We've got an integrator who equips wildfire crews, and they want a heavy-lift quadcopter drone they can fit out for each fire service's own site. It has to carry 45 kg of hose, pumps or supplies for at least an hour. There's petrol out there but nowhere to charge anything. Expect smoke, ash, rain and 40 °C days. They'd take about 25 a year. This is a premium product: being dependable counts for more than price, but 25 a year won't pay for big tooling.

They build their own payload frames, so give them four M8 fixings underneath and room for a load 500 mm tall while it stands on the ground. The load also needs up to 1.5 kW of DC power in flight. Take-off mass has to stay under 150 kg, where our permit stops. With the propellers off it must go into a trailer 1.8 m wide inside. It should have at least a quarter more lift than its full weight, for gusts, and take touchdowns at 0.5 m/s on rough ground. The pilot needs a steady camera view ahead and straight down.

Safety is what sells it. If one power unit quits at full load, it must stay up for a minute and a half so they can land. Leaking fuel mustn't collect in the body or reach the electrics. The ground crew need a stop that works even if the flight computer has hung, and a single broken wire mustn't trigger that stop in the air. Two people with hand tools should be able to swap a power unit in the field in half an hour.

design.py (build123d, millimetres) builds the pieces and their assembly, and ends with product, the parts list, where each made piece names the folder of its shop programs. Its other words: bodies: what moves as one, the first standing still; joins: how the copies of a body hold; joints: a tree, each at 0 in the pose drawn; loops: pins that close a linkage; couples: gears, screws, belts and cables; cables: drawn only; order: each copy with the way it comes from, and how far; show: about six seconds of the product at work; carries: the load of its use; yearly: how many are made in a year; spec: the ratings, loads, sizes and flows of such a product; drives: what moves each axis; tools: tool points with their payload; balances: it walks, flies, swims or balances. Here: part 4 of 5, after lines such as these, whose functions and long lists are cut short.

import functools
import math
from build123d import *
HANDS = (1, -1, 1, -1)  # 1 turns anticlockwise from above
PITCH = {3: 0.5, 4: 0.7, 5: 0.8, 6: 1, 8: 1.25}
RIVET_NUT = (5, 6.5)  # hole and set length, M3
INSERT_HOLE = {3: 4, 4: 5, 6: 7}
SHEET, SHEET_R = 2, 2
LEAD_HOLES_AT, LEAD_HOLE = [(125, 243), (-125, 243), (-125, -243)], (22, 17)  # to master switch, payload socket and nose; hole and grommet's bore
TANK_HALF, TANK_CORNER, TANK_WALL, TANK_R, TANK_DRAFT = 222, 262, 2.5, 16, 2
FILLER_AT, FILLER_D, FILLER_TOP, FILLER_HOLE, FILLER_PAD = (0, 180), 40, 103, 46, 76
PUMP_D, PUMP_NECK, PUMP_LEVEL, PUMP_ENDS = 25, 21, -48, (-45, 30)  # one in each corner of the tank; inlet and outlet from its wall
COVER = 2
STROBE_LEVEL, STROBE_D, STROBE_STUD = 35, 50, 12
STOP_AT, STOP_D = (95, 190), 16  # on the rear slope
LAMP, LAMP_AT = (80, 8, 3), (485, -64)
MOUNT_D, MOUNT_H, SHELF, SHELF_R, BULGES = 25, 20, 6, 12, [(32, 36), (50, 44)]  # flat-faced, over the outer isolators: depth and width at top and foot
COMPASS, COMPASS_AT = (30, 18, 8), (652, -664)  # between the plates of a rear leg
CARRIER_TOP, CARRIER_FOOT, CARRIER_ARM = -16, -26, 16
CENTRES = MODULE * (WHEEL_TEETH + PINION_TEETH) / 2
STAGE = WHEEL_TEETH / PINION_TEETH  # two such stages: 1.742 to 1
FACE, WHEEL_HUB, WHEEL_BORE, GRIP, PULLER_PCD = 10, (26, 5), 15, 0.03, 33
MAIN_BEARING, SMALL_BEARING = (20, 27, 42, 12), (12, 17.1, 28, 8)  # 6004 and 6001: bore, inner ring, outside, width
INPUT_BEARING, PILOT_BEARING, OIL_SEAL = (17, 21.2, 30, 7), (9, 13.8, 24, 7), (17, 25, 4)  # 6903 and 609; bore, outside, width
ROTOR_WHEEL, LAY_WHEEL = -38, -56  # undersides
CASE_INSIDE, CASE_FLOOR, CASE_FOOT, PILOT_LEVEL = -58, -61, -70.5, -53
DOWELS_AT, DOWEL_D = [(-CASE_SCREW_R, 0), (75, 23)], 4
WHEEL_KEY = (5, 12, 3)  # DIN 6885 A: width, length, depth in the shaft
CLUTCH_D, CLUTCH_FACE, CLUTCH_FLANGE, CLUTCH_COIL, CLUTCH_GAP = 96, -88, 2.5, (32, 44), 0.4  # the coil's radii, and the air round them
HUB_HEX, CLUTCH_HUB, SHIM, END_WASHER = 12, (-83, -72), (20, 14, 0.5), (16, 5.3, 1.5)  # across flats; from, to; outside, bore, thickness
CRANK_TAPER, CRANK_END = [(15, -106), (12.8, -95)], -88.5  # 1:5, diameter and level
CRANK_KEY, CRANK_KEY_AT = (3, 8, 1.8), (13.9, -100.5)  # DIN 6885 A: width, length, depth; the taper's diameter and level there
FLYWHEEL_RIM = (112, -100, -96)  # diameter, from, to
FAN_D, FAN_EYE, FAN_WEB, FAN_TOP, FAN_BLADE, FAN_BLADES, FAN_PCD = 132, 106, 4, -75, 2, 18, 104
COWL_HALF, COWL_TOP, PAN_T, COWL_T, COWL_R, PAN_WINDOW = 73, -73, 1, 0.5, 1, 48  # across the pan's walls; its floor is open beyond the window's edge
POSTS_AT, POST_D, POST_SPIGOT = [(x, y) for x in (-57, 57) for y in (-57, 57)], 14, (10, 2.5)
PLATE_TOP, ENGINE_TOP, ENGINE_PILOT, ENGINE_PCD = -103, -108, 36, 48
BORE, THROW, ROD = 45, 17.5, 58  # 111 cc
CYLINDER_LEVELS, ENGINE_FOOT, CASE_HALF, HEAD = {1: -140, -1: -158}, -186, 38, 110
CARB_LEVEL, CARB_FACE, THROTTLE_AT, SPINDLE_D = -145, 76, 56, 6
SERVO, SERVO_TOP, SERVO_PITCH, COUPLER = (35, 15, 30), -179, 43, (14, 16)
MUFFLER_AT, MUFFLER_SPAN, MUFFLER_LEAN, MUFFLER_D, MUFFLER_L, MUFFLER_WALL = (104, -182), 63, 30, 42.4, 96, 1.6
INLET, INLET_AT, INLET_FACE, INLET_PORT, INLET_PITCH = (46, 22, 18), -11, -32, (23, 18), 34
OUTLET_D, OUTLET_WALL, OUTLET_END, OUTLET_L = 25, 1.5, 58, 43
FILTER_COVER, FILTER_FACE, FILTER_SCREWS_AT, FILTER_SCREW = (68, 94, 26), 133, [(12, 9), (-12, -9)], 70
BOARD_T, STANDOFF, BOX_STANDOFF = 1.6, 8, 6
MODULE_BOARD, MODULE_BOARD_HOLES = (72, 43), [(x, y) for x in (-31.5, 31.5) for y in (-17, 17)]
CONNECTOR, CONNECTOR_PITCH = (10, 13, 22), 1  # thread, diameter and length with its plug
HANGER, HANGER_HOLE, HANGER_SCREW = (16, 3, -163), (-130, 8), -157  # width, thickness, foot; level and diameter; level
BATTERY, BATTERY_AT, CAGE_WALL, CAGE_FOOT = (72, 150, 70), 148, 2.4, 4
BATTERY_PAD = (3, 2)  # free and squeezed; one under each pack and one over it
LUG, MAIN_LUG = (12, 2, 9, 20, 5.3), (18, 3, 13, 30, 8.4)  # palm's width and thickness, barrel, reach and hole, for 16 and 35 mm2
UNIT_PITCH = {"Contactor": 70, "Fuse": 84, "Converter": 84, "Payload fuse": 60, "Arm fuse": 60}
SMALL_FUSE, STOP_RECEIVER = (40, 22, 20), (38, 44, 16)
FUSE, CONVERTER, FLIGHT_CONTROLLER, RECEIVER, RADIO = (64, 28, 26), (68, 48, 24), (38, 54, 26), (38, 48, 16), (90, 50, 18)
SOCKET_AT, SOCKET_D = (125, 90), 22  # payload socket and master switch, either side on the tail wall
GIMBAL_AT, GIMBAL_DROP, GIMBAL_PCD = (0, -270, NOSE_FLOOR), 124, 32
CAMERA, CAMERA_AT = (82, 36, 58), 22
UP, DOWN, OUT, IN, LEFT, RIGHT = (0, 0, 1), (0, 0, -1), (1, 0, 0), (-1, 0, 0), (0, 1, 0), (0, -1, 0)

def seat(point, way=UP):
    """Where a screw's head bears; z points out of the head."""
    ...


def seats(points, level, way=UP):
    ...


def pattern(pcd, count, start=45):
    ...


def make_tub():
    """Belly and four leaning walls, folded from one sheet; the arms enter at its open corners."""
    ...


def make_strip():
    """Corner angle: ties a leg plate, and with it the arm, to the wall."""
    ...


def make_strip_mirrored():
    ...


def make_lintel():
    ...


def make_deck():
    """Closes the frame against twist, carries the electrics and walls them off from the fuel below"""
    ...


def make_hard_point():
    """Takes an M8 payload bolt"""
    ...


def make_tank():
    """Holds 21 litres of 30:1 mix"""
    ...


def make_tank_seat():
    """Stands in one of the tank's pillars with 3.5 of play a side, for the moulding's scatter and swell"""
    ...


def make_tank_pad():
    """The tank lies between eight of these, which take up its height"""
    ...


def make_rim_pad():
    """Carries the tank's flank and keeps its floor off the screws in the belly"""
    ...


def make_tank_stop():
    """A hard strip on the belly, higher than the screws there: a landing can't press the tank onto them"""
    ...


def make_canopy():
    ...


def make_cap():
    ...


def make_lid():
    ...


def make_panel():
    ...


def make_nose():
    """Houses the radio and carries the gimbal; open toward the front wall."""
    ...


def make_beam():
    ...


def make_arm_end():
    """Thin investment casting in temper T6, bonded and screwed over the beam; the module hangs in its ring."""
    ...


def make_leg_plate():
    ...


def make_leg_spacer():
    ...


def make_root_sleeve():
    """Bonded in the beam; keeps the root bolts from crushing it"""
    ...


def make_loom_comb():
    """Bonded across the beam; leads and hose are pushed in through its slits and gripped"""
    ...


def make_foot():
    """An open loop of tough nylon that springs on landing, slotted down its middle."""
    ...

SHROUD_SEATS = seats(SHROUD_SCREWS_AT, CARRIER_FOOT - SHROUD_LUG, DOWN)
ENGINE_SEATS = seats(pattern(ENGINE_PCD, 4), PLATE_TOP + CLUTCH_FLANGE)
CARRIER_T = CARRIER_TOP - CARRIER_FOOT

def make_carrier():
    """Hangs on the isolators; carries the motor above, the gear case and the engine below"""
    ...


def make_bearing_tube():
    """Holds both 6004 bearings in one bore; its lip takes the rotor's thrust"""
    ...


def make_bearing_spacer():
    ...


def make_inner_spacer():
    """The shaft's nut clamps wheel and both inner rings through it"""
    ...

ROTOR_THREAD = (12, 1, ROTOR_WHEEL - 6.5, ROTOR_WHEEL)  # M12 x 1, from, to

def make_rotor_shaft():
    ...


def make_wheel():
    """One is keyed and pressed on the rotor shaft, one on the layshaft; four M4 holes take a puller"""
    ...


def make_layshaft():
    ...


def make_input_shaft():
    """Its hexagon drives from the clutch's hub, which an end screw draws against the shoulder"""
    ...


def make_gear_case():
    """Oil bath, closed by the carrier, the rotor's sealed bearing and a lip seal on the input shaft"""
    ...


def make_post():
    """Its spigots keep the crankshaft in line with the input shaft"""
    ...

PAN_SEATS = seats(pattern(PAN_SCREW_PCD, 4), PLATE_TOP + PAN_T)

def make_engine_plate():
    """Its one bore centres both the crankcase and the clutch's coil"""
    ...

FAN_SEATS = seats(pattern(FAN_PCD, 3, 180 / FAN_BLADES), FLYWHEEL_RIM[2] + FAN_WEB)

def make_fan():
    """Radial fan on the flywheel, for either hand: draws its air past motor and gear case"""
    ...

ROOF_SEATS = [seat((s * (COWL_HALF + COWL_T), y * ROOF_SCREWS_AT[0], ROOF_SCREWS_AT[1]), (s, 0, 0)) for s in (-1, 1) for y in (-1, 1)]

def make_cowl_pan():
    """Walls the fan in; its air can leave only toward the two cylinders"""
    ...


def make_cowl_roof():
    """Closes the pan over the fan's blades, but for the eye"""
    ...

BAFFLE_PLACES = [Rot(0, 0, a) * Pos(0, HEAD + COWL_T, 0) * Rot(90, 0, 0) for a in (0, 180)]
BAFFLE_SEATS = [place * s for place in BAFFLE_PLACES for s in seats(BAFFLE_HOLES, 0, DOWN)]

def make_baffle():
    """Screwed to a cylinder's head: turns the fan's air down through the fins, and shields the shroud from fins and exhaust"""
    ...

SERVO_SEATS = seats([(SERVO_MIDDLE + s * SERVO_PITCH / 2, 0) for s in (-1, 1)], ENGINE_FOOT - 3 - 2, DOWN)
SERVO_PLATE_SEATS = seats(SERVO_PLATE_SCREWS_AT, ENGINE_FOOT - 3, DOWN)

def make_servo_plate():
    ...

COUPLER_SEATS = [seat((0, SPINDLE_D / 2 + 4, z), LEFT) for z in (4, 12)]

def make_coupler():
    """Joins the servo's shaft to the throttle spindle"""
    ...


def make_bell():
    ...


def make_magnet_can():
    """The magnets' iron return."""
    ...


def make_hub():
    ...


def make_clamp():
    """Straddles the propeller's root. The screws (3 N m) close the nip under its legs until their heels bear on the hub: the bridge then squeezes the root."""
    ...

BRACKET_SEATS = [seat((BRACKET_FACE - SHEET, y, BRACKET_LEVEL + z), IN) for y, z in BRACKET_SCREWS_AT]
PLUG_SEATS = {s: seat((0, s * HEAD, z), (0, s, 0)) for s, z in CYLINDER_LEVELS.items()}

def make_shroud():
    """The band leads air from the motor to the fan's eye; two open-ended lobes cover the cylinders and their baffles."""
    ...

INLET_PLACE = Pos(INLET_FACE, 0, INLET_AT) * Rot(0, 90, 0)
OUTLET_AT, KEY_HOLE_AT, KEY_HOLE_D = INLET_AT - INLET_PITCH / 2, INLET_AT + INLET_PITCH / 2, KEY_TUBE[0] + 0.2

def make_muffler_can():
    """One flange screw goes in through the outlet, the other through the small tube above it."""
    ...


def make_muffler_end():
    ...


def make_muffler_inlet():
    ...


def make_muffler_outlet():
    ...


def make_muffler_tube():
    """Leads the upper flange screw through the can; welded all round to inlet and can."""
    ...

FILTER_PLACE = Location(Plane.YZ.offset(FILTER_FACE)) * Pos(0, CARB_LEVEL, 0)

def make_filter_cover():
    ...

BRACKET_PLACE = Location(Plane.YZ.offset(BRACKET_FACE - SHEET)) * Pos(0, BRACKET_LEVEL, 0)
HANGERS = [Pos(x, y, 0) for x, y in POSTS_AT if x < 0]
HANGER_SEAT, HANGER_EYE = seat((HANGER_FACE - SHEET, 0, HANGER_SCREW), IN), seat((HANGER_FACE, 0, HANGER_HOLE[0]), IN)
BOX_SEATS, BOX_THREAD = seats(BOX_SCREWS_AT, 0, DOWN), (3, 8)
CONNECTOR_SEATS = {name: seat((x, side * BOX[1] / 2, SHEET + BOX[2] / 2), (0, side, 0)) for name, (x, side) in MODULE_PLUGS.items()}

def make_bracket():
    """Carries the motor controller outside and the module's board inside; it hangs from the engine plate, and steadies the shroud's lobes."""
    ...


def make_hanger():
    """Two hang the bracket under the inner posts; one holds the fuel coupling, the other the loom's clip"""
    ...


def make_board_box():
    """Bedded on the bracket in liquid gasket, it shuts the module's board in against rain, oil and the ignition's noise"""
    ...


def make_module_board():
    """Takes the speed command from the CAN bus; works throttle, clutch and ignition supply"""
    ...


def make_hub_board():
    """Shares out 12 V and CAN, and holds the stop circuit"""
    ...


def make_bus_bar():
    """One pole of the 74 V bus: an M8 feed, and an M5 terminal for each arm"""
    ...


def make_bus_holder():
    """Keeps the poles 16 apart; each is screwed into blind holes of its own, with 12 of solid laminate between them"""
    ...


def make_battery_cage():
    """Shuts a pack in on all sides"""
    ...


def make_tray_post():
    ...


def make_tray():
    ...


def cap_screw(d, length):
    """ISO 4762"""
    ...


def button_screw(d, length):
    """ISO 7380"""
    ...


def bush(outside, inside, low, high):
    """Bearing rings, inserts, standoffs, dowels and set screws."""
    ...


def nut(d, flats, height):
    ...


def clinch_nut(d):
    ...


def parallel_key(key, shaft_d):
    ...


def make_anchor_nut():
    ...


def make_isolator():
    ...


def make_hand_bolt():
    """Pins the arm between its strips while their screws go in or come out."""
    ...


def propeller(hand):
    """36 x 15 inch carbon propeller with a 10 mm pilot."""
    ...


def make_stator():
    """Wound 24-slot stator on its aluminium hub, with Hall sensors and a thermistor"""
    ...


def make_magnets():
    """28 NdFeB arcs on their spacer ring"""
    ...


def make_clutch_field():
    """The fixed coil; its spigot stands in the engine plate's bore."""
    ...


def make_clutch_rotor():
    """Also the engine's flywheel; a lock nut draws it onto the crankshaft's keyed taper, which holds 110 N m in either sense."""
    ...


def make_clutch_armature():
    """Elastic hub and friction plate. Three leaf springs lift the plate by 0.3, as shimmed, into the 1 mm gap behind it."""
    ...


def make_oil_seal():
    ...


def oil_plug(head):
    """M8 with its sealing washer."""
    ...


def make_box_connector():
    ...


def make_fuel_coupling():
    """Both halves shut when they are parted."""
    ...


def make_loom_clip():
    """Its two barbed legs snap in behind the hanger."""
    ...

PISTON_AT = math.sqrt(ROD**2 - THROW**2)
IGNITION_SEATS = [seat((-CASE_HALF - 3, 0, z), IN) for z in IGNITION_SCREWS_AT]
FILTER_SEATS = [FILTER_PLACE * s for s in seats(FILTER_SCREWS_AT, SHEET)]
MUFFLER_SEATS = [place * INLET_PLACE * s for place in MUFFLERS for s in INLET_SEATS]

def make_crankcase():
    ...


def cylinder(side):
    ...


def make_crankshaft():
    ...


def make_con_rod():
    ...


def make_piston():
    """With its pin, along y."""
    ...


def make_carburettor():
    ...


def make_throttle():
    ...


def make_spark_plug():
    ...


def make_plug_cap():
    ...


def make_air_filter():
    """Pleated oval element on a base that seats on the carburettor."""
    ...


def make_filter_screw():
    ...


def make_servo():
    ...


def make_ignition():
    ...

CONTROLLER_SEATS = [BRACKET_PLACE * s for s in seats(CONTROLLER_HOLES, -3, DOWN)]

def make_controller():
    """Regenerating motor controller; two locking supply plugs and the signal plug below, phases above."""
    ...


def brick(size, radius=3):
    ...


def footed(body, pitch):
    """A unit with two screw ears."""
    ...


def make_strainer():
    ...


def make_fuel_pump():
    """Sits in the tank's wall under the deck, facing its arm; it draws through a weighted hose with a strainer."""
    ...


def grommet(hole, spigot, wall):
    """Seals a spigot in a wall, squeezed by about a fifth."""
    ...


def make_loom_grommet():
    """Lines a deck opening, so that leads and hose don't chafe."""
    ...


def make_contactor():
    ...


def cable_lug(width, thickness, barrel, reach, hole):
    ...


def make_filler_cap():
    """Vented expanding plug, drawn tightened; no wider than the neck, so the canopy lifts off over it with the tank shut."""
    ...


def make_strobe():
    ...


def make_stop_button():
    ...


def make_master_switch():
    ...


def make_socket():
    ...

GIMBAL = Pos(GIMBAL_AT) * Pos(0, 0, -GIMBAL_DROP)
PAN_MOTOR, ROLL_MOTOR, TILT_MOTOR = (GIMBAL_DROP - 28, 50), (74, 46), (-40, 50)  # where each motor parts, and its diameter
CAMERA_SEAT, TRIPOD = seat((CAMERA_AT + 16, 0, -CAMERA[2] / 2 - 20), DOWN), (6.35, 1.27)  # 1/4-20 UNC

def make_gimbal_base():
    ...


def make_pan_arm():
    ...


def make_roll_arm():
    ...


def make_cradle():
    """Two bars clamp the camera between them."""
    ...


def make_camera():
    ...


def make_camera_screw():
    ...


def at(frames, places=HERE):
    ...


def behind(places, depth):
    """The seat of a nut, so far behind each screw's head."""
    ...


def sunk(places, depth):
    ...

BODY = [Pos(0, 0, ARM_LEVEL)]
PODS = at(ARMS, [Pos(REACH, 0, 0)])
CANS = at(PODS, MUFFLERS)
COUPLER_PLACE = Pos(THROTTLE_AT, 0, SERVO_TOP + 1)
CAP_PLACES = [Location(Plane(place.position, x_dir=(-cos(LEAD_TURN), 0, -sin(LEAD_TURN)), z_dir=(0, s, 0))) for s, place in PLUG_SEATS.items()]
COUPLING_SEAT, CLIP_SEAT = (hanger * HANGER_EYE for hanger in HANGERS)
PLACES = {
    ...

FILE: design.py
    "Post": at(PODS, seats(POSTS_AT, 0)),
    "Upper post screw": at(PODS, seats(POSTS_AT, CARRIER_TOP)),
    "Lower post screw": at(PODS, [seat((x, y, ENGINE_TOP - HANGER[1] * (x < 0)), DOWN) for x, y in POSTS_AT]),
    "Hanger": at(PODS, HANGERS),
    "Hanger nut": at(PODS, at(HANGERS, behind([HANGER_SEAT], SHEET + HANGER[1]))),
    "Hanger screw": at(PODS, at(HANGERS, [HANGER_SEAT])),
    "Fuel coupling": at(PODS, [COUPLING_SEAT]),
    "Coupling nut": at(PODS, behind([COUPLING_SEAT], HANGER[1])),
    "Loom clip": at(PODS, [CLIP_SEAT]),
    "Engine screw": at(PODS, ENGINE_SEATS),
    "Fan screw": at(PODS, FAN_SEATS),
    "Pan screw": at(PODS, PAN_SEATS),
    "Pan nut": at(PODS, behind(ROOF_SEATS, COWL_T + PAN_T)),
    "Roof screw": at(PODS, ROOF_SEATS),
    "Baffle": at(PODS, BAFFLE_PLACES),
    "Baffle screw": at(PODS, BAFFLE_SEATS),
    "Con rod": at(PODS, [Pos(s * THROW, 0, z) * Rot(0, 0, math.degrees(math.atan2(s * PISTON_AT, -s * THROW))) for s, z in CYLINDER_LEVELS.items()]),
    "Piston": at(PODS, [Pos(0, s * PISTON_AT, z) * Rot(0, 0, 90 - 90 * s) for s, z in CYLINDER_LEVELS.items()]),
    "Throttle": at(PODS, [Pos(THROTTLE_AT, 0, 0)]),
    "Servo shaft": at(PODS, [Pos(THROTTLE_AT, 0, SERVO_TOP)]),
    "Coupler": at(PODS, [COUPLER_PLACE]),
    "Set screw": at(PODS, at([COUPLER_PLACE], COUPLER_SEATS)),
    "Servo screw": at(PODS, SERVO_SEATS),
    "Servo plate screw": at(PODS, SERVO_PLATE_SEATS),
    "Ignition screw": at(PODS, IGNITION_SEATS),
    "Spark plug": at(PODS, PLUG_SEATS.values()),
    "Plug cap": at(PODS, CAP_PLACES),
    "Shroud screw": at(PODS, SHROUD_SEATS),
    "Shroud insert": at(PODS, sunk(BRACKET_SEATS, SHEET)),
    "Muffler can": CANS,
    "Muffler end": at(CANS, [seat((0, 0, s * (MUFFLER_L / 2 - SHEET)), (0, 0, s)) for s in (1, -1)]),
    "Muffler inlet": at(CANS, [INLET_PLACE]),
    "Muffler outlet": at(CANS, [seat((OUTLET_END, 0, OUTLET_AT), OUT)]),
    "Muffler tube": at(CANS, [seat((INLET_FACE + INLET[2], 0, KEY_HOLE_AT), OUT)]),
    "Muffler screw": at(PODS, MUFFLER_SEATS),
    "Air filter": at(PODS, [FILTER_PLACE]),
    "Filter cover": at(PODS, [FILTER_PLACE]),
    "Filter screw": at(PODS, FILTER_SEATS),
    "Bracket": at(PODS, [BRACKET_PLACE]),
    "Bracket screw": at(PODS, BRACKET_SEATS),
    "Motor controller": at(PODS, [BRACKET_PLACE]),
    "Controller nut": at(PODS, behind(CONTROLLER_SEATS, 3 + SHEET)),
    "Controller screw": at(PODS, CONTROLLER_SEATS),
    "Bracket standoff": at(PODS, at([BRACKET_PLACE], seats(MODULE_BOARD_HOLES, 0))),
    "Module board": at(PODS, [BRACKET_PLACE * Pos(0, 0, BOX_STANDOFF)]),
    "Module board screw": at(PODS, at([BRACKET_PLACE], seats(MODULE_BOARD_HOLES, BOX_STANDOFF + BOARD_T))),
    "Board box": at(PODS, [BRACKET_PLACE]),
    "Box screw": at(PODS, at([BRACKET_PLACE], BOX_SEATS)),
    "Box connector": at(PODS, at([BRACKET_PLACE], CONNECTOR_SEATS.values())),
}


def copies(name, piece):
    return [place * piece for place in PLACES[name]]


def inner_ring(bearing):
    return bush(bearing[1], bearing[0], 0, bearing[3])


def outer_ring(bearing):
    return bush(bearing[2], bearing[1], 0, bearing[3])


if __name__ == "__main__":
    assembly = Compound(children=[
        *copies("Tub", make_tub()),  # Tub
        *copies("Deck", make_deck()),  # Deck
        *copies("Strip", make_strip()),  # Strip
        *copies("Strip mirrored", make_strip_mirrored()),  # Strip mirrored
        *copies("Lintel", make_lintel()),  # Lintel
        *copies("Hard point", make_hard_point()),  # Hard point
        *copies("Tank", make_tank()),  # Tank
        *copies("Tank seat", make_tank_seat()),  # Tank seat
        *copies("Tank pad", make_tank_pad()),  # Tank pad
        *copies("Rim pad", make_rim_pad()),  # Rim pad
        *copies("Tank stop", make_tank_stop()),  # Tank stop
        *copies("Canopy", make_canopy()),  # Canopy
        *copies("Cap", make_cap()),  # Cap
        *copies("Lid", make_lid()),  # Lid
        *copies("Panel", make_panel()),  # Panel
        *copies("Nose", make_nose()),  # Nose
        *copies("Beam", make_beam()),  # Beam
        *copies("Arm end", make_arm_end()),  # Arm end
        *copies("Root sleeve", make_root_sleeve()),  # Root sleeve
        *copies("Loom comb", make_loom_comb()),  # Loom comb
        *copies("Leg plate", make_leg_plate()),  # Leg plate
        *copies("Leg spacer", make_leg_spacer()),  # Leg spacer
        *copies("Foot", make_foot()),  # Foot
        *copies("Carrier", make_carrier()),  # Carrier
        *copies("Bearing tube", make_bearing_tube()),  # Bearing tube
        *copies("Bearing spacer", make_bearing_spacer()),  # Bearing spacer
        *copies("Inner spacer", make_inner_spacer()),  # Inner spacer
        *copies("Rotor shaft", make_rotor_shaft()),  # Rotor shaft
        *copies("Wheel", make_wheel()),  # Wheel
        *copies("Layshaft", make_layshaft()),  # Layshaft
        *copies("Input shaft", make_input_shaft()),  # Input shaft
        *copies("Gear case", make_gear_case()),  # Gear case
        *copies("Post", make_post()),  # Post
        *copies("Engine plate", make_engine_plate()),  # Engine plate
        *copies("Fan", make_fan()),  # Fan
        *copies("Cowl pan", make_cowl_pan()),  # Cowl pan
        *copies("Cowl roof", make_cowl_roof()),  # Cowl roof
        *copies("Baffle", make_baffle()),  # Baffle
        *copies("Servo plate", make_servo_plate()),  # Servo plate
        *copies("Coupler", make_coupler()),  # Coupler
        *copies("Bell", make_bell()),  # Bell
        *copies("Magnet can", make_magnet_can()),  # Magnet can
        *copies("Hub", make_hub()),  # Hub
        *copies("Clamp", make_clamp()),  # Clamp
        *copies("Shroud", make_shroud()),  # Shroud
        *copies("Muffler can", make_muffler_can()),  # Muffler can
        *copies("Muffler end", make_muffler_end()),  # Muffler end
        *copies("Muffler inlet", make_muffler_inlet()),  # Muffler inlet
        *copies("Muffler outlet", make_muffler_outlet()),  # Muffler outlet
        *copies("Muffler tube", make_muffler_tube()),  # Muffler tube
        *copies("Filter cover", make_filter_cover()),  # Filter cover
        *copies("Bracket", make_bracket()),  # Bracket
        *copies("Hanger", make_hanger()),  # Hanger
        *copies("Board box", make_board_box()),  # Board box
        *copies("Module board", make_module_board()),  # Module board
        *copies("Hub board", make_hub_board()),  # Hub board
        *copies("Bus bar", make_bus_bar()),  # Bus bar
        *copies("Bus holder", make_bus_holder()),  # Bus holder
        *copies("Battery cage", make_battery_cage()),  # Battery cage
        *copies("Tray post", make_tray_post()),  # Tray post
        *copies("Tray", make_tray()),  # Tray
        *copies("Lintel nut", bush(RIVET_NUT[0], 3, -RIVET_NUT[1], 0)),  # Lintel nut
        *copies("Tab nut", bush(RIVET_NUT[0], 3, -RIVET_NUT[1], 0)),  # Tab nut
        *copies("Cover nut", make_anchor_nut()),  # Cover nut
        *copies("Master switch", make_master_switch()),  # Master switch
        *copies("Payload fuse", footed(brick(SMALL_FUSE), UNIT_PITCH["Payload fuse"])),  # Payload fuse
        *copies("Arm fuse", footed(brick(SMALL_FUSE), UNIT_PITCH["Arm fuse"])),  # Arm fuse
        *copies("Battery pad", brick((*BATTERY[:2], BATTERY_PAD[0]))),  # Battery pad
        *copies("Fuel pump", make_fuel_pump()),  # Fuel pump
        *copies("Strainer", make_strainer()),  # Strainer
        *copies("Pump grommet", grommet(PUMP_D, PUMP_NECK, TANK_WALL)),  # Pump grommet
        *copies("Filler grommet", grommet(FILLER_HOLE, FILLER_D, COVER)),  # Filler grommet
        *copies("Loom grommet", make_loom_grommet()),  # Loom grommet
        *copies("Lead grommet", grommet(*LEAD_HOLE, SHEET)),  # Lead grommet
        *copies("Shaft nut", nut(12, 18, 6)),  # Shaft nut
        *copies("Payload socket", make_socket()),  # Payload socket
        *copies("Panel nut", nut(SOCKET_D, 27, 4)),  # Panel nut
        *copies("Filler cap", make_filler_cap()),  # Filler cap
        *copies("Battery", brick(BATTERY)),  # Battery
        *copies("Contactor", make_contactor()),  # Contactor
        *copies("Fuse", footed(brick(FUSE), UNIT_PITCH["Fuse"])),  # Fuse
        *copies("Converter", footed(brick(CONVERTER), UNIT_PITCH["Converter"])),  # Converter
        *copies("Cable lug", cable_lug(*LUG)),  # Cable lug
        *copies("Main lug", cable_lug(*MAIN_LUG)),  # Main lug
        *copies("Flight controller", brick(FLIGHT_CONTROLLER)),  # Flight controller
        *copies("Satellite receiver", brick(RECEIVER, 12)),  # Satellite receiver
        *copies("Stop receiver", brick(STOP_RECEIVER)),  # Stop receiver
        *copies("Compass", brick(COMPASS)),  # Compass
        *copies("Strobe", make_strobe()),  # Strobe
        *copies("Stop button", make_stop_button()),  # Stop button
        *copies("Nose washer", bush(16, 4.3, 0, 1)),  # Nose washer
        *copies("Radio", brick(RADIO)),  # Radio
        *copies("Gimbal base", make_gimbal_base()),  # Gimbal base
        *copies("Pan arm", make_pan_arm()),  # Pan arm
        *copies("Roll arm", make_roll_arm()),  # Roll arm
        *copies("Cradle", make_cradle()),  # Cradle
        *copies("Camera", make_camera()),  # Camera
        *copies("Camera screw", make_camera_screw()),  # Camera screw
        *copies("Arm lamp", brick(LAMP)),  # Arm lamp
        *copies("Hand bolt", make_hand_bolt()),  # Hand bolt
        *copies("Stator", make_stator()),  # Stator
        *copies("Magnets", make_magnets()),  # Magnets
        *copies("Clutch field", make_clutch_field()),  # Clutch field
        *copies("Clutch rotor", make_clutch_rotor()),  # Clutch rotor
        *copies("Clutch armature", make_clutch_armature()),  # Clutch armature
        *copies("Crankcase", make_crankcase()),  # Crankcase
        *copies("Crankshaft", make_crankshaft()),  # Crankshaft
        *copies("Cylinder high", cylinder(1)),  # Cylinder high
        *copies("Cylinder low", cylinder(-1)),  # Cylinder low
        *copies("Con rod", make_con_rod()),  # Con rod
        *copies("Piston", make_piston()),  # Piston
        *copies("Carburettor", make_carburettor()),  # Carburettor
        *copies("Throttle", make_throttle()),  # Throttle
        *copies("Servo", make_servo()),  # Servo
        *copies("Servo shaft", bush(SPINDLE_D - 0.04, 0, -6, 9)),  # Servo shaft
        *copies("Ignition", make_ignition()),  # Ignition
        *copies("Propeller CCW", propeller(1)),  # Propeller CCW
        *copies("Propeller CW", propeller(-1)),  # Propeller CW
        *copies("Isolator", make_isolator()),  # Isolator
        *copies("Wheel key", parallel_key(WHEEL_KEY, WHEEL_BORE)),  # Wheel key
        *copies("Oil seal", make_oil_seal()),  # Oil seal
        *copies("Drain plug", oil_plug(5)),  # Drain plug
        *copies("Breather plug", oil_plug(9)),  # Breather plug
        *copies("Clutch shim", bush(*SHIM[:2], 0, SHIM[2])),  # Clutch shim
        *copies("End washer", bush(*END_WASHER[:2], 0, END_WASHER[2])),  # End washer
        *copies("Crank key", parallel_key(CRANK_KEY, CRANK_KEY_AT[0])),  # Crank key
        *copies("Crank nut", nut(12, 18, 6)),  # Crank nut
        *copies("Fuel coupling", make_fuel_coupling()),  # Fuel coupling
        *copies("Coupling nut", nut(HANGER_HOLE[1], 11, 3)),  # Coupling nut
        *copies("Loom clip", make_loom_clip()),  # Loom clip
        *copies("Box connector", make_box_connector()),  # Box connector
        *copies("Spark plug", make_spark_plug()),  # Spark plug
        *copies("Plug cap", make_plug_cap()),  # Plug cap
        *copies("Air filter", make_air_filter()),  # Air filter
        *copies("Motor controller", make_controller()),  # Motor controller
        *copies("Wall nut", clinch_nut(4)),  # Wall nut
        *copies("Rim nut", clinch_nut(4)),  # Rim nut
        *copies("Nose nut", clinch_nut(4)),  # Nose nut
        *copies("Floor nut", clinch_nut(5)),  # Floor nut
        *copies("Deck nut", clinch_nut(4)),  # Deck nut
        *copies("Beam nut", clinch_nut(4)),  # Beam nut
        *copies("Hard point screw", cap_screw(5, 10)),  # Hard point screw
        *copies("Deck screw", button_screw(4, 8)),  # Deck screw
        *copies("Root nut", clinch_nut(4)),  # Root nut
        *copies("Terminal nut", clinch_nut(5)),  # Terminal nut
        *copies("Controller nut", clinch_nut(3)),  # Controller nut
        *copies("Seat nut", clinch_nut(4)),  # Seat nut
        *copies("Hanger nut", clinch_nut(4)),  # Hanger nut
        *copies("Pan nut", clinch_nut(3)),  # Pan nut
        *copies("Seat screw", button_screw(4, 8)),  # Seat screw
        *copies("Lintel screw", button_screw(3, 8)),  # Lintel screw
        *copies("Unit screw", cap_screw(4, 8)),  # Unit screw
        *copies("Bus screw", button_screw(4, 10)),  # Bus screw
        *copies("Main screw", cap_screw(8, 16)),  # Main screw
        *copies("Main washer", bush(16, 8.4, 0, 1.6)),  # Main washer
        *copies("Main nut", nut(8, 13, 6.8)),  # Main nut
        *copies("Terminal screw", button_screw(5, 8)),  # Terminal screw
        *copies("Tray post screw", button_screw(4, 10)),  # Tray post screw
        *copies("Tray screw", button_screw(4, 10)),  # Tray screw
        *copies("Tray standoff", bush(4.2, 3, 0, STANDOFF)),  # Tray standoff
        *copies("Hub board screw", button_screw(3, 6)),  # Hub board screw
        *copies("Canopy screw", button_screw(3, 8)),  # Canopy screw
        *copies("Panel screw", button_screw(3, 8)),  # Panel screw
        *copies("Cap screw", button_screw(3, 8)),  # Cap screw
        *copies("Strobe nut", nut(12, 18, 6)),  # Strobe nut
        *copies("Stop button nut", nut(16, 24, 8)),  # Stop button nut
        *copies("Nose screw", button_screw(4, 10)),  # Nose screw
        *copies("Gimbal screw", cap_screw(3, 10)),  # Gimbal screw
        *copies("Arm end screw", button_screw(4, 8)),  # Arm end screw
        *copies("Root bolt", button_screw(6, 16)),  # Root bolt
        *copies("Leg screw", button_screw(6, 16)),  # Leg screw
        *copies("Foot insert", bush(INSERT_HOLE[6], 6, -10, 0)),  # Foot insert
        *copies("Foot screw", button_screw(6, 12)),  # Foot screw
        *copies("Strip screw", button_screw(4, 10)),  # Strip screw
        *copies("Wall screw", button_screw(4, 8)),  # Wall screw
        *copies("Main bearing inner", inner_ring(MAIN_BEARING)),  # Main bearing inner
        *copies("Main bearing outer", outer_ring(MAIN_BEARING)),  # Main bearing outer
        *copies("Lay bearing inner", inner_ring(SMALL_BEARING)),  # Lay bearing inner
        *copies("Lay bearing outer", outer_ring(SMALL_BEARING)),  # Lay bearing outer
        *copies("Input bearing inner", inner_ring(INPUT_BEARING)),  # Input bearing inner
        *copies("Input bearing outer", outer_ring(INPUT_BEARING)),  # Input bearing outer
        *copies("Pilot bearing inner", inner_ring(PILOT_BEARING)),  # Pilot bearing inner
        *copies("Pilot bearing outer", outer_ring(PILOT_BEARING)),  # Pilot bearing outer
        *copies("Isolator screw", cap_screw(6, 12)),  # Isolator screw
        *copies("Stator screw", cap_screw(4, 30)),  # Stator screw
        *copies("Hub screw", cap_screw(4, 16)),  # Hub screw
        *copies("Clamp screw", cap_screw(4, 20)),  # Clamp screw
        *copies("Dowel", bush(DOWEL_D, 0, 0, 12)),  # Dowel
        *copies("Case screw", cap_screw(4, 12)),  # Case screw
        *copies("Upper post screw", cap_screw(5, 20)),  # Upper post screw
        *copies("Lower post screw", cap_screw(5, 16)),  # Lower post screw
        *copies("End screw", button_screw(5, 12)),  # End screw
        *copies("Engine screw", cap_screw(5, 16)),  # Engine screw
        *copies("Fan screw", button_screw(3, 8)),  # Fan screw
        *copies("Pan screw", button_screw(3, 6)),  # Pan screw
        *copies("Roof screw", button_screw(3, 6)),  # Roof screw
        *copies("Baffle screw", button_screw(3, 6)),  # Baffle screw
        *copies("Hanger screw", button_screw(4, 8)),  # Hanger screw
        *copies("Box screw", button_screw(3, 8)),  # Box screw
        *copies("Set screw", bush(3, 0, -4, 0)),  # Set screw
        *copies("Servo screw", cap_screw(3, 6)),  # Servo screw
        *copies("Servo plate screw", cap_screw(4, 10)),  # Servo plate screw
        *copies("Ignition screw", cap_screw(4, 8)),  # Ignition screw
        *copies("Shroud screw", button_screw(4, 12)),  # Shroud screw
        *copies("Shroud insert", bush(INSERT_HOLE[3], 3, -5, 0)),  # Shroud insert
        *copies("Muffler screw", cap_screw(4, 25)),  # Muffler screw
        *copies("Filter screw", make_filter_screw()),  # Filter screw
        *copies("Bracket screw", button_screw(3, 8)),  # Bracket screw
        *copies("Controller screw", cap_screw(3, 8)),  # Controller screw
        *copies("Bracket standoff", bush(4.2, 3, 0, BOX_STANDOFF)),  # Bracket standoff
        *copies("Module board screw", button_screw(3, 6)),  # Module board screw
    ])


# ================================================================ the product
MADE = {
    "Tub": ("aluminium 5052-H32", "#26272a paint"),
    "Deck": ("aluminium 5052-H32", "aluminium"),
    "Strip": ("aluminium 5052-H32", "aluminium"),
    "Strip mirrored": ("aluminium 5052-H32", "aluminium"),
    "Lintel": ("aluminium 5052-H32", "aluminium"),
    "Hard point": ("aluminium 6061-T6", "black anodised aluminium"),
    "Tank": ("HDPE", "white plastic"),
    "Tank seat": ("PETG", "black plastic"),
    "Tank pad": ("foam", "black foam"),
    "Canopy": ("ABS", "#3a3a3c paint"),
    "Cap": ("ASA", "#3a3a3c plastic"),
    "Lid": ("ASA", "#3a3a3c plastic"),
    "Panel": ("aluminium 5052-H32", "#9a9a9c paint"),
    "Nose": ("ASA", "#3a3a3c plastic"),
    "Beam": ("aluminium 6061-T6", "#1c1c1e paint"),
    "Arm end": ("aluminium A356", "#1c1c1e paint"),
    "Root sleeve": ("aluminium 6061-T6", "aluminium"),
    "Loom comb": ("rubber NBR", "black rubber"),
    "Leg plate": ("aluminium 7075-T6", "#1c1c1e paint"),
    "Leg spacer": ("acetal (POM)", "black plastic"),
    "Foot": ("PA6", "black plastic"),
    "Carrier": ("aluminium 7075-T6", "aluminium"),
    "Bearing tube": ("aluminium 6061-T6", "aluminium"),
    "Bearing spacer": ("aluminium 6061-T6", "aluminium"),
    "Inner spacer": ("aluminium 6061-T6", "aluminium"),
    "Rotor shaft": ("alloy steel 42CrMo4", "blackened steel"),
    "Wheel": ("case-hardening steel 16MnCr5", "steel"),
    "Layshaft": ("case-hardening steel 16MnCr5", "steel"),
    "Input shaft": ("case-hardening steel 16MnCr5", "steel"),
    "Gear case": ("aluminium 6061-T6", "aluminium"),
    "Post": ("aluminium 6061-T6", "aluminium"),
    "Engine plate": ("aluminium 7075-T6", "aluminium"),
    "Fan": ("aluminium 6061-T6", "aluminium"),
    "Cowl pan": ("aluminium 5052-H32", "black anodised aluminium"),
    "Cowl roof": ("aluminium 5052-H32", "black anodised aluminium"),
    "Baffle": ("aluminium 5052-H32", "black anodised aluminium"),
    "Servo plate": ("aluminium 5052-H32", "aluminium"),
    "Coupler": ("aluminium 6061-T6", "aluminium"),
    "Bell": ("aluminium 6061-T6", "aluminium"),
    "Magnet can": ("mild steel S235", "blackened steel"),
    "Hub": ("aluminium 7075-T6", "aluminium"),
    "Clamp": ("aluminium 7075-T6", "aluminium"),
    "Shroud": ("ASA", "#2c2c2f plastic"),
    "Muffler can": ("aluminium 6061-T6", "aluminium"),
    "Muffler end": ("aluminium 6061-T6", "aluminium"),
    "Muffler inlet": ("aluminium 6061-T6", "aluminium"),
    "Muffler outlet": ("aluminium 6061-T6", "aluminium"),
    "Muffler tube": ("aluminium 6061-T6", "aluminium"),
    "Filter cover": ("aluminium 5052-H32", "#2c2c2f paint"),
    "Bracket": ("aluminium 5052-H32", "aluminium"),
    "Hanger": ("aluminium 5052-H32", "black anodised aluminium"),
    "Board box": ("aluminium 6061-T6", "black anodised aluminium"),
    "Module board": ("FR4", "green plastic"),
    "Hub board": ("FR4", "green plastic"),
    "Bus bar": ("copper", "copper"),
    "Bus holder": ("phenolic laminate", "#6a3a1c plastic"),
    "Battery cage": ("PETG", "black plastic"),
    "Tray post": ("aluminium 6061-T6", "aluminium"),
    "Tray": ("aluminium 5052-H32", "aluminium"),
    "Rim pad": ("foam", "black foam"),
    "Tank stop": ("phenolic laminate", "#6a3a1c plastic"),
}
STANDARD = {
    "BEARING 609": ["Pilot bearing inner", "Pilot bearing outer"],
    "BEARING 6001": ["Lay bearing inner", "Lay bearing outer"],
    "BEARING 6903": ["Input bearing inner", "Input bearing outer"],
    "BEARING 6004": ["Main bearing inner", "Main bearing outer"],
    "CLINCH M3": ["Controller nut", "Pan nut"],
    "CLINCH M4": ["Wall nut", "Rim nut", "Nose nut", "Deck nut", "Beam nut", "Root nut", "Seat nut", "Hanger nut"],
    "CLINCH M5": ["Floor nut", "Terminal nut"],
    "INSERT M3x5": ["Shroud insert"],
    "INSERT M6x10": ["Foot insert"],
    "ISO2338 4x12": ["Dowel"],
    "ISO4026 M3x4": ["Set screw"],
    "ISO4032 M8": ["Main nut"],
    "ISO4035 M12x1": ["Strobe nut"],
    "ISO4035 M16x1": ["Stop button nut"],
    "ISO4762 M3x10": ["Gimbal screw"],
    "ISO4762 M3x6": ["Servo screw"],
    "ISO4762 M3x8": ["Controller screw"],
    "ISO4762 M4x10": ["Servo plate screw"],
    "ISO4762 M4x12": ["Case screw"],
    "ISO4762 M4x16": ["Hub screw"],
    "ISO4762 M4x20": ["Clamp screw"],
    "ISO4762 M4x25": ["Muffler screw"],
    "ISO4762 M4x30": ["Stator screw"],
    "ISO4762 M4x8": ["Unit screw", "Ignition screw"],
    "ISO4762 M5x10": ["Hard point screw"],
    "ISO4762 M5x16": ["Lower post screw", "Engine screw"],
    "ISO4762 M5x20": ["Upper post screw"],
    "ISO4762 M6x12": ["Isolator screw"],
    "ISO4762 M8x16": ["Main screw"],
    "ISO7089 M8": ["Main washer"],
    "ISO7380 M3x6": ["Hub board screw", "Module board screw", "Pan screw", "Roof screw", "Baffle screw"],
    "ISO7380 M3x8": ["Lintel screw", "Canopy screw", "Panel screw", "Cap screw", "Fan screw", "Bracket screw", "Box screw"],
    "ISO7380 M4x10": ["Tray post screw", "Tray screw", "Nose screw", "Strip screw", "Bus screw"],
    "ISO7380 M4x12": ["Shroud screw"],
    "ISO7380 M4x8": ["Deck screw", "Arm end screw", "Wall screw", "Seat screw", "Hanger screw"],
    "ISO7380 M5x8": ["Terminal screw"],
    "ISO7380 M5x12": ["End screw"],
    "ISO7380 M6x12": ["Foot screw"],
    "ISO7380 M6x16": ["Root bolt", "Leg screw"],
    "STANDOFF M3x6": ["Bracket standoff"],
    "STANDOFF M3x8": ["Tray standoff"],
}
BLACK_SCREWS = ("Canopy screw", "Panel screw", "Cap screw", "Lintel screw", "Wall screw", "Root bolt")


def thread(d, place, start, length, male=False, pitch=None):
    ends = [tuple((place * Pos(0, 0, -z)).position) for z in (start, start + length)]
    return {"male": male, "d": d, "pitch": pitch or PITCH[d], "from": ends[0], "to": ends[1]}


def threads(d, places, start, length):
    return [thread(d, place, start, length) for place in places]


def unit(name, finish, grams, *own_threads):
    return {"bought": name, "finish": finish, "grams": grams, **({"threads": list(own_threads)} if own_threads else {})}


ENGINE = "two-stroke opposed twin engine 111 cc 8 kW with carburettor and spark pickup"  # its pickup is set for the rotor's hand
MOTOR = "frameless outer-rotor brushless motor 117 x 28, 24N28P, Kv 80, 74 V, 8.9 N m continuous, 12.8 N m for 2 min, with Hall sensors and thermistor"
CLUTCH = "electromagnetic friction clutch 30 N m 12 V 18 W with flywheel and torsionally elastic hub"
GIMBAL_UNIT = "camera gimbal 12 V 6 W, a brushless motor and an encoder on each of three axes, with slip rings"
SERVO_UNIT = "servo 12 V 0.8 N m"
ORIGIN = Location()
BOUGHT = {
    "Crankcase": unit(ENGINE, "aluminium", 520, *threads(5, ENGINE_SEATS, PLATE_TOP + CLUTCH_FLANGE - ENGINE_TOP, 12), *threads(4, SERVO_PLATE_SEATS, 3, 9), *threads(4, IGNITION_SEATS, 3, 7)),
    **{name: unit(ENGINE, "aluminium", 330, thread(10, PLUG_SEATS[s], 0, 10, pitch=1), *threads(4, MUFFLER_SEATS[1 - s:3 - s], INLET[2], 9), *threads(3, BAFFLE_SEATS[1 - s:3 - s], COWL_T, 7))
       for name, s in (("Cylinder high", 1), ("Cylinder low", -1))},
    "Crankshaft": unit(ENGINE, "steel", 480, thread(12, Pos(0, 0, CRANK_END), 0, CRANK_END - CRANK_TAPER[1][1], True, 1)),
    "Con rod": unit(ENGINE, "steel", 45),
    "Piston": unit(ENGINE, "aluminium", 65),
    "Carburettor": unit(ENGINE, "#a02020 anodised aluminium", 110, *threads(4, FILTER_SEATS, FILTER_FACE + SHEET - CARB_FACE, 14)),
    "Throttle": unit(ENGINE, "brass", 12),
    "Spark plug": unit("spark plug CM-6, M10 x 1", "steel", 14, thread(10, ORIGIN, 0, 9, True, 1)),
    "Plug cap": unit("screened spark plug cap", "black rubber", 18),
    "Ignition": unit("twin capacitor-discharge ignition 12 V 6 W", "aluminium", 145),
    "Air filter": unit("pleated air filter element", "#9a8040 plastic", 45),
    "Filter screw": unit("tall thumb screw M4 x 70 with a locking patch", "stainless steel", 9, thread(4, ORIGIN, FILTER_SCREW - 20, 20, True)),
    "Servo": unit(SERVO_UNIT, "black plastic", 38),
    "Servo shaft": unit(SERVO_UNIT, "steel", 3),
    "Stator": unit(MOTOR, "copper", 1060),
    "Magnets": unit(MOTOR, "steel", 190),
    "Motor controller": unit("regenerating motor controller 100 V 130 A, 150 A a phase at peak, with CAN, enable input and charge limit", "aluminium", 240),
    "Clutch field": unit(CLUTCH, "blackened steel", 260),
    "Clutch rotor": unit(CLUTCH, "steel", 370, *threads(3, FAN_SEATS, FAN_WEB, FLYWHEEL_RIM[2] - FLYWHEEL_RIM[1])),
    "Clutch armature": unit(CLUTCH, "steel", 190),
    "Clutch shim": unit("shim ring DIN 988 14 x 20 x 0.5", "steel", 0.6),
    "End washer": unit("hardened washer 5.3 x 16 x 1.5", "steel", 2),
    "Oil seal": {**unit("FKM shaft seal 17 x 25 x 4", "black rubber", 3), "material": "rubber FKM"},
    "Drain plug": unit("magnetic drain plug M8 with sealing washer", "steel", 6, thread(8, ORIGIN, 0, 8, True)),
    "Breather plug": unit("breather plug M8 with sealing washer", "brass", 8, thread(8, ORIGIN, 0, 8, True)),
    "Fuel coupling": unit("dry-break bulkhead fuel coupling M8 x 1", "aluminium", 12, thread(HANGER_HOLE[1], ORIGIN, 0, 9, True, 1)),
    "Coupling nut": unit("panel nut M8 x 1", "brass", 1.5, thread(HANGER_HOLE[1], ORIGIN, -3, 3, pitch=1)),
    "Loom clip": unit("push-in cable clip 5 mm", "black plastic", 1.5),
    "Box connector": unit("sealed screw-locking connector, 8 poles, 30 V 4 A, with its plug", "black plastic", 8, thread(CONNECTOR[0], ORIGIN, 0, 4, True, CONNECTOR_PITCH)),
    "Propeller CCW": unit("carbon propeller 36 x 15 inch, anticlockwise", "#2a2c2e paint", 260),
    "Propeller CW": unit("carbon propeller 36 x 15 inch, clockwise", "#2a2c2e paint", 260),
    "Isolator": unit("rubber-metal mount 25 x 20, M6 stud and M6 socket", "black rubber", 26, thread(6, ORIGIN, 0, CARRIER_T, True), thread(6, ORIGIN, -MOUNT_H, 8)),
    "Wheel key": unit("parallel key DIN 6885 A 5x5x12", "steel", 2),
    "Crank key": unit("parallel key DIN 6885 A 3x3x8", "steel", 0.5),
    "Hand bolt": unit("T-handle bolt M6 x 18 with a locking patch", "#c0202a anodised aluminium", 45, thread(6, ORIGIN, 0, 18, True)),
    "Arm lamp": unit("LED navigation strip 12 V 1 W", "#4a6aa8 plastic", 5),

    "Strobe": unit("LED anti-collision strobe 12 V 3 W", "chrome", 40, thread(STROBE_STUD, ORIGIN, 0, 11, True, 1)),
    "Stop button": unit("emergency stop button 16 mm, latching, two break contacts, 24 V 3 A", "red plastic", 22, thread(STOP_D, ORIGIN, 0, 14, True, 1)),
    "Payload socket": unit("touch-safe payload power socket 100 V 30 A", "black plastic", 28, thread(SOCKET_D, ORIGIN, 0, 14, True, 1)),
    "Master switch": unit("sealed two-pole key switch 22 mm, 100 V DC 5 A", "stainless steel", 35, thread(SOCKET_D, ORIGIN, 0, 14, True, 1)),
    **{name: unit("thin-head blind rivet nut M3", "stainless steel", 0.6, thread(3, ORIGIN, 0, RIVET_NUT[1])) for name in ("Lintel nut", "Tab nut")},
    "Cover nut": unit("bonded self-locking anchor nut M3", "stainless steel", 0.8, thread(3, ORIGIN, -3.8, 3.8)),
    "Battery pad": {**unit("foam pad 72 x 150 x 3", "black foam", 4), "material": "foam"},
    "Payload fuse": unit("fuse holder 125 V with a 30 A fuse and a 5 A fused tap", "black plastic", 30),
    "Arm fuse": unit("bolt-down fuse 125 V 125 A in its holder", "black plastic", 35),
    "Panel nut": unit("panel nut M22 x 1", "brass", 7, thread(SOCKET_D, ORIGIN, -4, 4, pitch=1)),
    "Nose washer": unit("large washer 4.3 x 16 x 1", "stainless steel", 1.4),
    "Fuel pump": unit("sealed through-wall fuel pump 12 V 3 W 0.3 bar with bypass and level sensor", "black plastic", 55),
    "Strainer": unit("weighted sintered fuel strainer for 4 mm hose", "brass", 8),
    "Pump grommet": {**unit("FKM tank grommet 25 x 21", "black rubber", 3), "material": "rubber FKM"},
    "Lead grommet": {**unit("NBR cable grommet 22 x 17", "black rubber", 2), "material": "rubber NBR"},
    "Filler grommet": {**unit("NBR grommet 46 x 40", "black rubber", 6), "material": "rubber NBR"},
    "Loom grommet": {**unit("oblong EPDM cable grommet 76 x 58", "black rubber", 6), "material": "rubber EPDM"},
    **dict.fromkeys(("Shaft nut", "Crank nut"), unit("self-locking thin lock nut M12 x 1", "steel", 8, thread(ROTOR_THREAD[0], ORIGIN, -6, 6, pitch=ROTOR_THREAD[1]))),
    "Filler cap": unit("vented expanding fuel cap with FKM plug", "black rubber", 45),
    "Battery": unit("lithium polymer pack 10S 37 V 7 Ah 50 C with anti-spark plug and a protection board that reports cells and thermistor by CAN", "#2a4a8a plastic", 1700),
    "Contactor": unit("sealed contactor 120 V 250 A, 400 A for 2 min, with precharge, coil 12 V 2 W", "black plastic", 300),
    "Fuse": unit("fuse holder 125 V with a 400 A fuse and a 5 A fused tap", "black plastic", 90),
    "Converter": unit("DC-DC converter 100 V to 12 V 250 W, current-limited, with ORing output", "aluminium", 170),
    "Cable lug": unit("crimp cable lug 16 mm2 M5", "tin", 6),
    "Main lug": unit("crimp cable lug 35 mm2 M8", "tin", 18),
    "Flight controller": unit("flight controller 12 V 3 W with two supply inputs, three inertial units, barometer and CAN, on its damping pad", "orange plastic", 75),
    "Satellite receiver": unit("satellite receiver with antenna 5 V 1 W", "black plastic", 40),
    "Stop receiver": unit("radio flight-termination receiver 12 V 1 W with two latching break contacts", "black plastic", 35),
    "Compass": unit("sealed CAN compass 5 V 0.2 W", "black plastic", 8),
    "Radio": unit("command and video radio 12 V 5 W", "aluminium", 95),
    "Gimbal base": unit(GIMBAL_UNIT, "#252527 paint", 90, *threads(3, seats(pattern(GIMBAL_PCD, 4), GIMBAL_DROP), 0, 8)),
    "Pan arm": unit(GIMBAL_UNIT, "#1c1c1e paint", 85),
    "Roll arm": unit(GIMBAL_UNIT, "#1c1c1e paint", 85),
    "Cradle": unit(GIMBAL_UNIT, "#1c1c1e paint", 50),
    "Camera": unit("action camera 5 V 3 W", "black plastic", 110, thread(TRIPOD[0], Pos(-CAMERA_AT, 0, 0) * CAMERA_SEAT, 20, 7, pitch=TRIPOD[1])),
    "Camera screw": unit("tripod thumb screw 1/4-20 x 25", "blackened steel", 10, thread(TRIPOD[0], ORIGIN, 0, 25, True, TRIPOD[1])),
}
PIECES = {
    **{name: {"folder": name.lower().replace(" ", "_"), "material": material, "finish": finish} for name, (material, finish) in MADE.items()},
    **{name: {"bought": kind, "finish": "blackened steel" if name in BLACK_SCREWS else "stainless steel"} for kind, names in STANDARD.items() for name in names},
    **BOUGHT,
}


def every(*names):
    return [f"{name}-{k + 1}" for name in names for k in range(len(PLACES[name]))]


def own(arm, *names):
    """The copies that belong to one arm."""
    return [copy for name in names for copy in every(name)[arm * len(PLACES[name]) // 4:(arm + 1) * len(PLACES[name]) // 4]]


def one(arm, name, k=0):
    return own(arm, name)[k]


def for_hand(arm, name):
    return f"{name} {'CCW' if HANDS[arm] > 0 else 'CW'}-{arm // 2 + 1}"


def place_of(copy):
    name, number = copy.rsplit("-", 1)
    return PLACES[name][int(number) - 1]


def point(frame, *xyz):
    return [round(v, 3) for v in (frame * Pos(*xyz)).position]


def way(frame, direction):
    return [round(v, 5) for v in (frame * Pos(*direction)).position - frame.position]


def joined(name, to, how):
    """Shares the copies of one piece evenly among those of another."""
    these, those = every(name), every(to)
    return [[copy, those[k * len(those) // len(these)], how] for k, copy in enumerate(these)]


FOUR = range(4)
BUS_NUTS = {f"Bus bar-{k + 1}": every("Terminal nut")[4 * k:4 * k + 4] for k in (0, 1)}
JOINS = [
    # clinch nuts and standoffs, bearings' inner rings, dowels, wheels, seals, rubber grommets and caps
    *[j for name in ("Wall nut", "Rim nut", "Nose nut", "Floor nut") for j in joined(name, "Tub", "press")],
    *[j for name, to in (("Deck nut", "Deck"), ("Beam nut", "Beam"), ("Root nut", "Beam"), ("Controller nut", "Bracket"), ("Tray standoff", "Tray"), ("Bracket standoff", "Bracket"),
                         ("Hanger nut", "Hanger"), ("Pan nut", "Cowl pan"), ("Pilot bearing inner", "Rotor shaft"), ("Oil seal", "Gear case"),
                         ("Lay bearing inner", "Layshaft"), ("Input bearing inner", "Input shaft"), ("Dowel", "Carrier"), ("Lead grommet", "Deck"),
                         ("Pump grommet", "Tank"), ("Fuel pump", "Pump grommet"), ("Loom grommet", "Deck"), ("Filler grommet", "Canopy"), ("Plug cap", "Spark plug"))
      for j in joined(name, to, "press")],
    *[[copy, "Tub-1" if k < 4 else "Deck-1", "press"] for k, copy in enumerate(every("Seat nut"))],
    *[[copy, bar, "press"] for bar, nuts in BUS_NUTS.items() for copy in nuts],
    *[[one(a, "Wheel", k), one(a, shaft), "press"] for a in FOUR for k, shaft in enumerate(("Rotor shaft", "Layshaft"))],
    *[[one(a, "Main bearing inner", 1), one(a, "Rotor shaft"), "press"] for a in FOUR],
    *[[one(a, "Loom clip"), one(a, "Hanger", 1), "snap"] for a in FOUR],
    *joined("Strainer", "Tank", "rests"),
    # rivet nuts are upset behind the sheet; their heads and bulges are left out
    *joined("Lintel nut", "Tub", "crimp"), *joined("Tab nut", "Deck", "crimp"),
    # inserts are melted in, and the filler cap's plug is expanded by its screw
    *[j for name, to in (("Foot insert", "Foot"), ("Shroud insert", "Shroud"), ("Filler cap", "Tank")) for j in joined(name, to, "press")],
    # structural adhesive; retaining compound on round seats
    *[j for name, to in (("Magnets", "Magnet can"), ("Magnet can", "Bell"), ("Input bearing outer", "Gear case"), ("Arm end", "Beam"), ("Root sleeve", "Beam"),
                         ("Loom comb", "Beam"), ("Cover nut", "Canopy"), ("Rim pad", "Tub"), ("Tank stop", "Tub")) for j in joined(name, to, "glue")],
    # these stick by double-sided foam tape
    *[j for name, to in (("Arm lamp", "Beam"), ("Radio", "Nose"), ("Flight controller", "Tray"), ("Satellite receiver", "Tray"), ("Stop receiver", "Tray")) for j in joined(name, to, "glue")],
    ["Compass-1", one(2, "Leg plate"), "glue"],
    *[j for name in ("Muffler end", "Muffler inlet", "Muffler outlet", "Muffler tube") for j in joined(name, "Muffler can", "weld")],  # TIG
    *joined("Muffler tube", "Muffler inlet", "weld"),
]
# Every screw in metal goes in with threadlocker; those of strips, walls and propeller hubs are class 10.9
# The gear case's flange and the exhaust flanges are bedded in liquid gasket

# ---------------------------------------------------------------- what moves
# Each module's fixed pieces count as frame, though they give about 1 mm on their rubber isolators
BODIES = {"frame": ["Tub-1"], "pan": ["Pan arm-1"], "roll": ["Roll arm-1"], "tilt": ["Cradle-1", "Camera-1", "Camera screw-1"]}
JOINTS = [
    {"name": f"gimbal {name}", "type": "hinge", "on": on, "moves": name, "at": point(BODY[0] * GIMBAL, *where), "axis": axis, **({"range": limits} if limits else {})}
    for name, on, where, axis, limits in (("pan", "frame", (0, 0, PAN_MOTOR[0]), UP, None), ("roll", "pan", (0, ROLL_MOTOR[0], 0), LEFT, [-35, 35]),
                                          ("tilt", "roll", (TILT_MOTOR[0], 0, 0), OUT, [-30, 90]))
]
DRIVES = [
    {"joint": f"gimbal {name}", "by": [f"{fixed}-1", f"{moving}-1"], "rated": torque, "peak": 2 * torque, "speed": 90}
    for name, fixed, moving, torque in (("pan", "Gimbal base", "Pan arm", 0.15), ("roll", "Pan arm", "Roll arm", 0.1), ("tilt", "Roll arm", "Cradle", 0.1))
]
# Hover at 125 kg: 307 N a rotor at 4,010 rpm, 13.1 N m and 5.5 kW, with the crank at 6,990 rpm. After an engine stops, its clutch lets go and its motor
# gives this alone, for 115 s at best: 118 A a phase, 88 A from the bus, which the other three motors feed as generators.
# Full thrust: 450 N at 4,860 rpm and 19.3 N m, engine and motor together, with the crank at 8,470 rpm.
# To start, the motor spins the rotor up and the clutch slips the engine in; it closes in flight only when the spark pickup shows the speeds matched.
COUPLES, LOOPS = [], []
for a, pod in enumerate(PODS):
    rotor, lay, crank, throttle = (f"{name} {a + 1}" for name in ("rotor", "layshaft", "crank", "throttle"))
    BODIES[rotor] = [*own(a, "Rotor shaft", "Main bearing inner", "Inner spacer", "Pilot bearing inner", "Shaft nut", "Bell", "Magnet can", "Magnets", "Hub", "Hub screw", "Clamp", "Clamp screw"),
                     one(a, "Wheel"), one(a, "Wheel key"), for_hand(a, "Propeller")]
    BODIES[lay] = [*own(a, "Layshaft", "Lay bearing inner"), one(a, "Wheel", 1), one(a, "Wheel key", 1)]
    # The clutch is drawn engaged, so engine and input shaft are one body; without current it lets the engine go
    BODIES[crank] = own(a, "Input shaft", "Input bearing inner", "Pilot bearing outer", "Clutch shim", "Clutch armature", "End washer", "End screw",
                        "Clutch rotor", "Crank key", "Crank nut", "Crankshaft", "Fan", "Fan screw")
    BODIES[throttle] = own(a, "Throttle", "Coupler", "Set screw", "Servo shaft")
    spin = [0, 0, HANDS[a]]
    JOINTS += [
        {"name": rotor, "type": "hinge", "on": "frame", "moves": rotor, "at": point(pod, 0, 0, 0), "axis": spin},
        {"name": lay, "type": "hinge", "on": "frame", "moves": lay, "at": point(pod, CENTRES, 0, ROTOR_WHEEL), "axis": spin},
        {"name": crank, "type": "hinge", "on": "frame", "moves": crank, "at": point(pod, 0, 0, CASE_FLOOR), "axis": spin},
        {"name": throttle, "type": "hinge", "on": "frame", "moves": throttle, "at": point(pod, THROTTLE_AT, 0, CARB_LEVEL), "axis": UP, "range": [0, 80]},
    ]
    COUPLES += [
        {"follows": lay, "drive": rotor, "ratio": -STAGE, "between": [one(a, "Layshaft"), one(a, "Wheel")]},
        {"follows": crank, "drive": lay, "ratio": -STAGE, "between": [one(a, "Input shaft"), one(a, "Wheel", 1)]},
    ]
    DRIVES += [  # the rotor's ratings are its motor's alone; the engine adds up to 17 N m through clutch and gears
        {"joint": rotor, "by": own(a, "Stator", "Magnets"), "rated": 8.9, "peak": 16, "speed": 4900 * 6},
        {"joint": throttle, "by": own(a, "Servo", "Servo shaft"), "rated": 0.4, "peak": 0.8, "speed": 600},
    ]
    for k, (s, z) in enumerate(CYLINDER_LEVELS.items()):
        con_rod, piston = f"rod {a + 1}{'ab'[k]}", f"piston {a + 1}{'ab'[k]}"
        BODIES[con_rod], BODIES[piston] = [one(a, "Con rod", k)], [one(a, "Piston", k)]
        JOINTS += [
            {"name": con_rod, "type": "hinge", "on": crank, "moves": con_rod, "at": point(pod, s * THROW, 0, z), "axis": UP},
            {"name": piston, "type": "slide", "on": "frame", "moves": piston, "at": point(pod, 0, s * PISTON_AT, z), "axis": way(pod, (0, s, 0)), "range": [ROD - THROW - PISTON_AT, ROD + THROW - PISTON_AT]},
        ]
        LOOPS += [{"between": [con_rod, piston], "at": point(pod, 0, s * PISTON_AT, z), "axis": UP}]


# ---------------------------------------------------------------- order of assembly
def put(copies, direction=UP, travel=40, frame=None):
    """Steps that bring these copies in from a direction: of the frame, or else each copy's own."""
    steps = {}
    for copy in copies:
        steps.setdefault(tuple(way(frame or place_of(copy), direction)), []).append(copy)
    return [{"put": batch, "from": list(side), "travel": travel} for side, batch in steps.items()]


def group(name, steps, frame, direction, travel):
    return [{"group": name, "steps": steps}, {"put": ["@" + name], "from": way(frame, direction), "travel": travel}]


def first(*copies):
    return [{"put": list(copies)}]
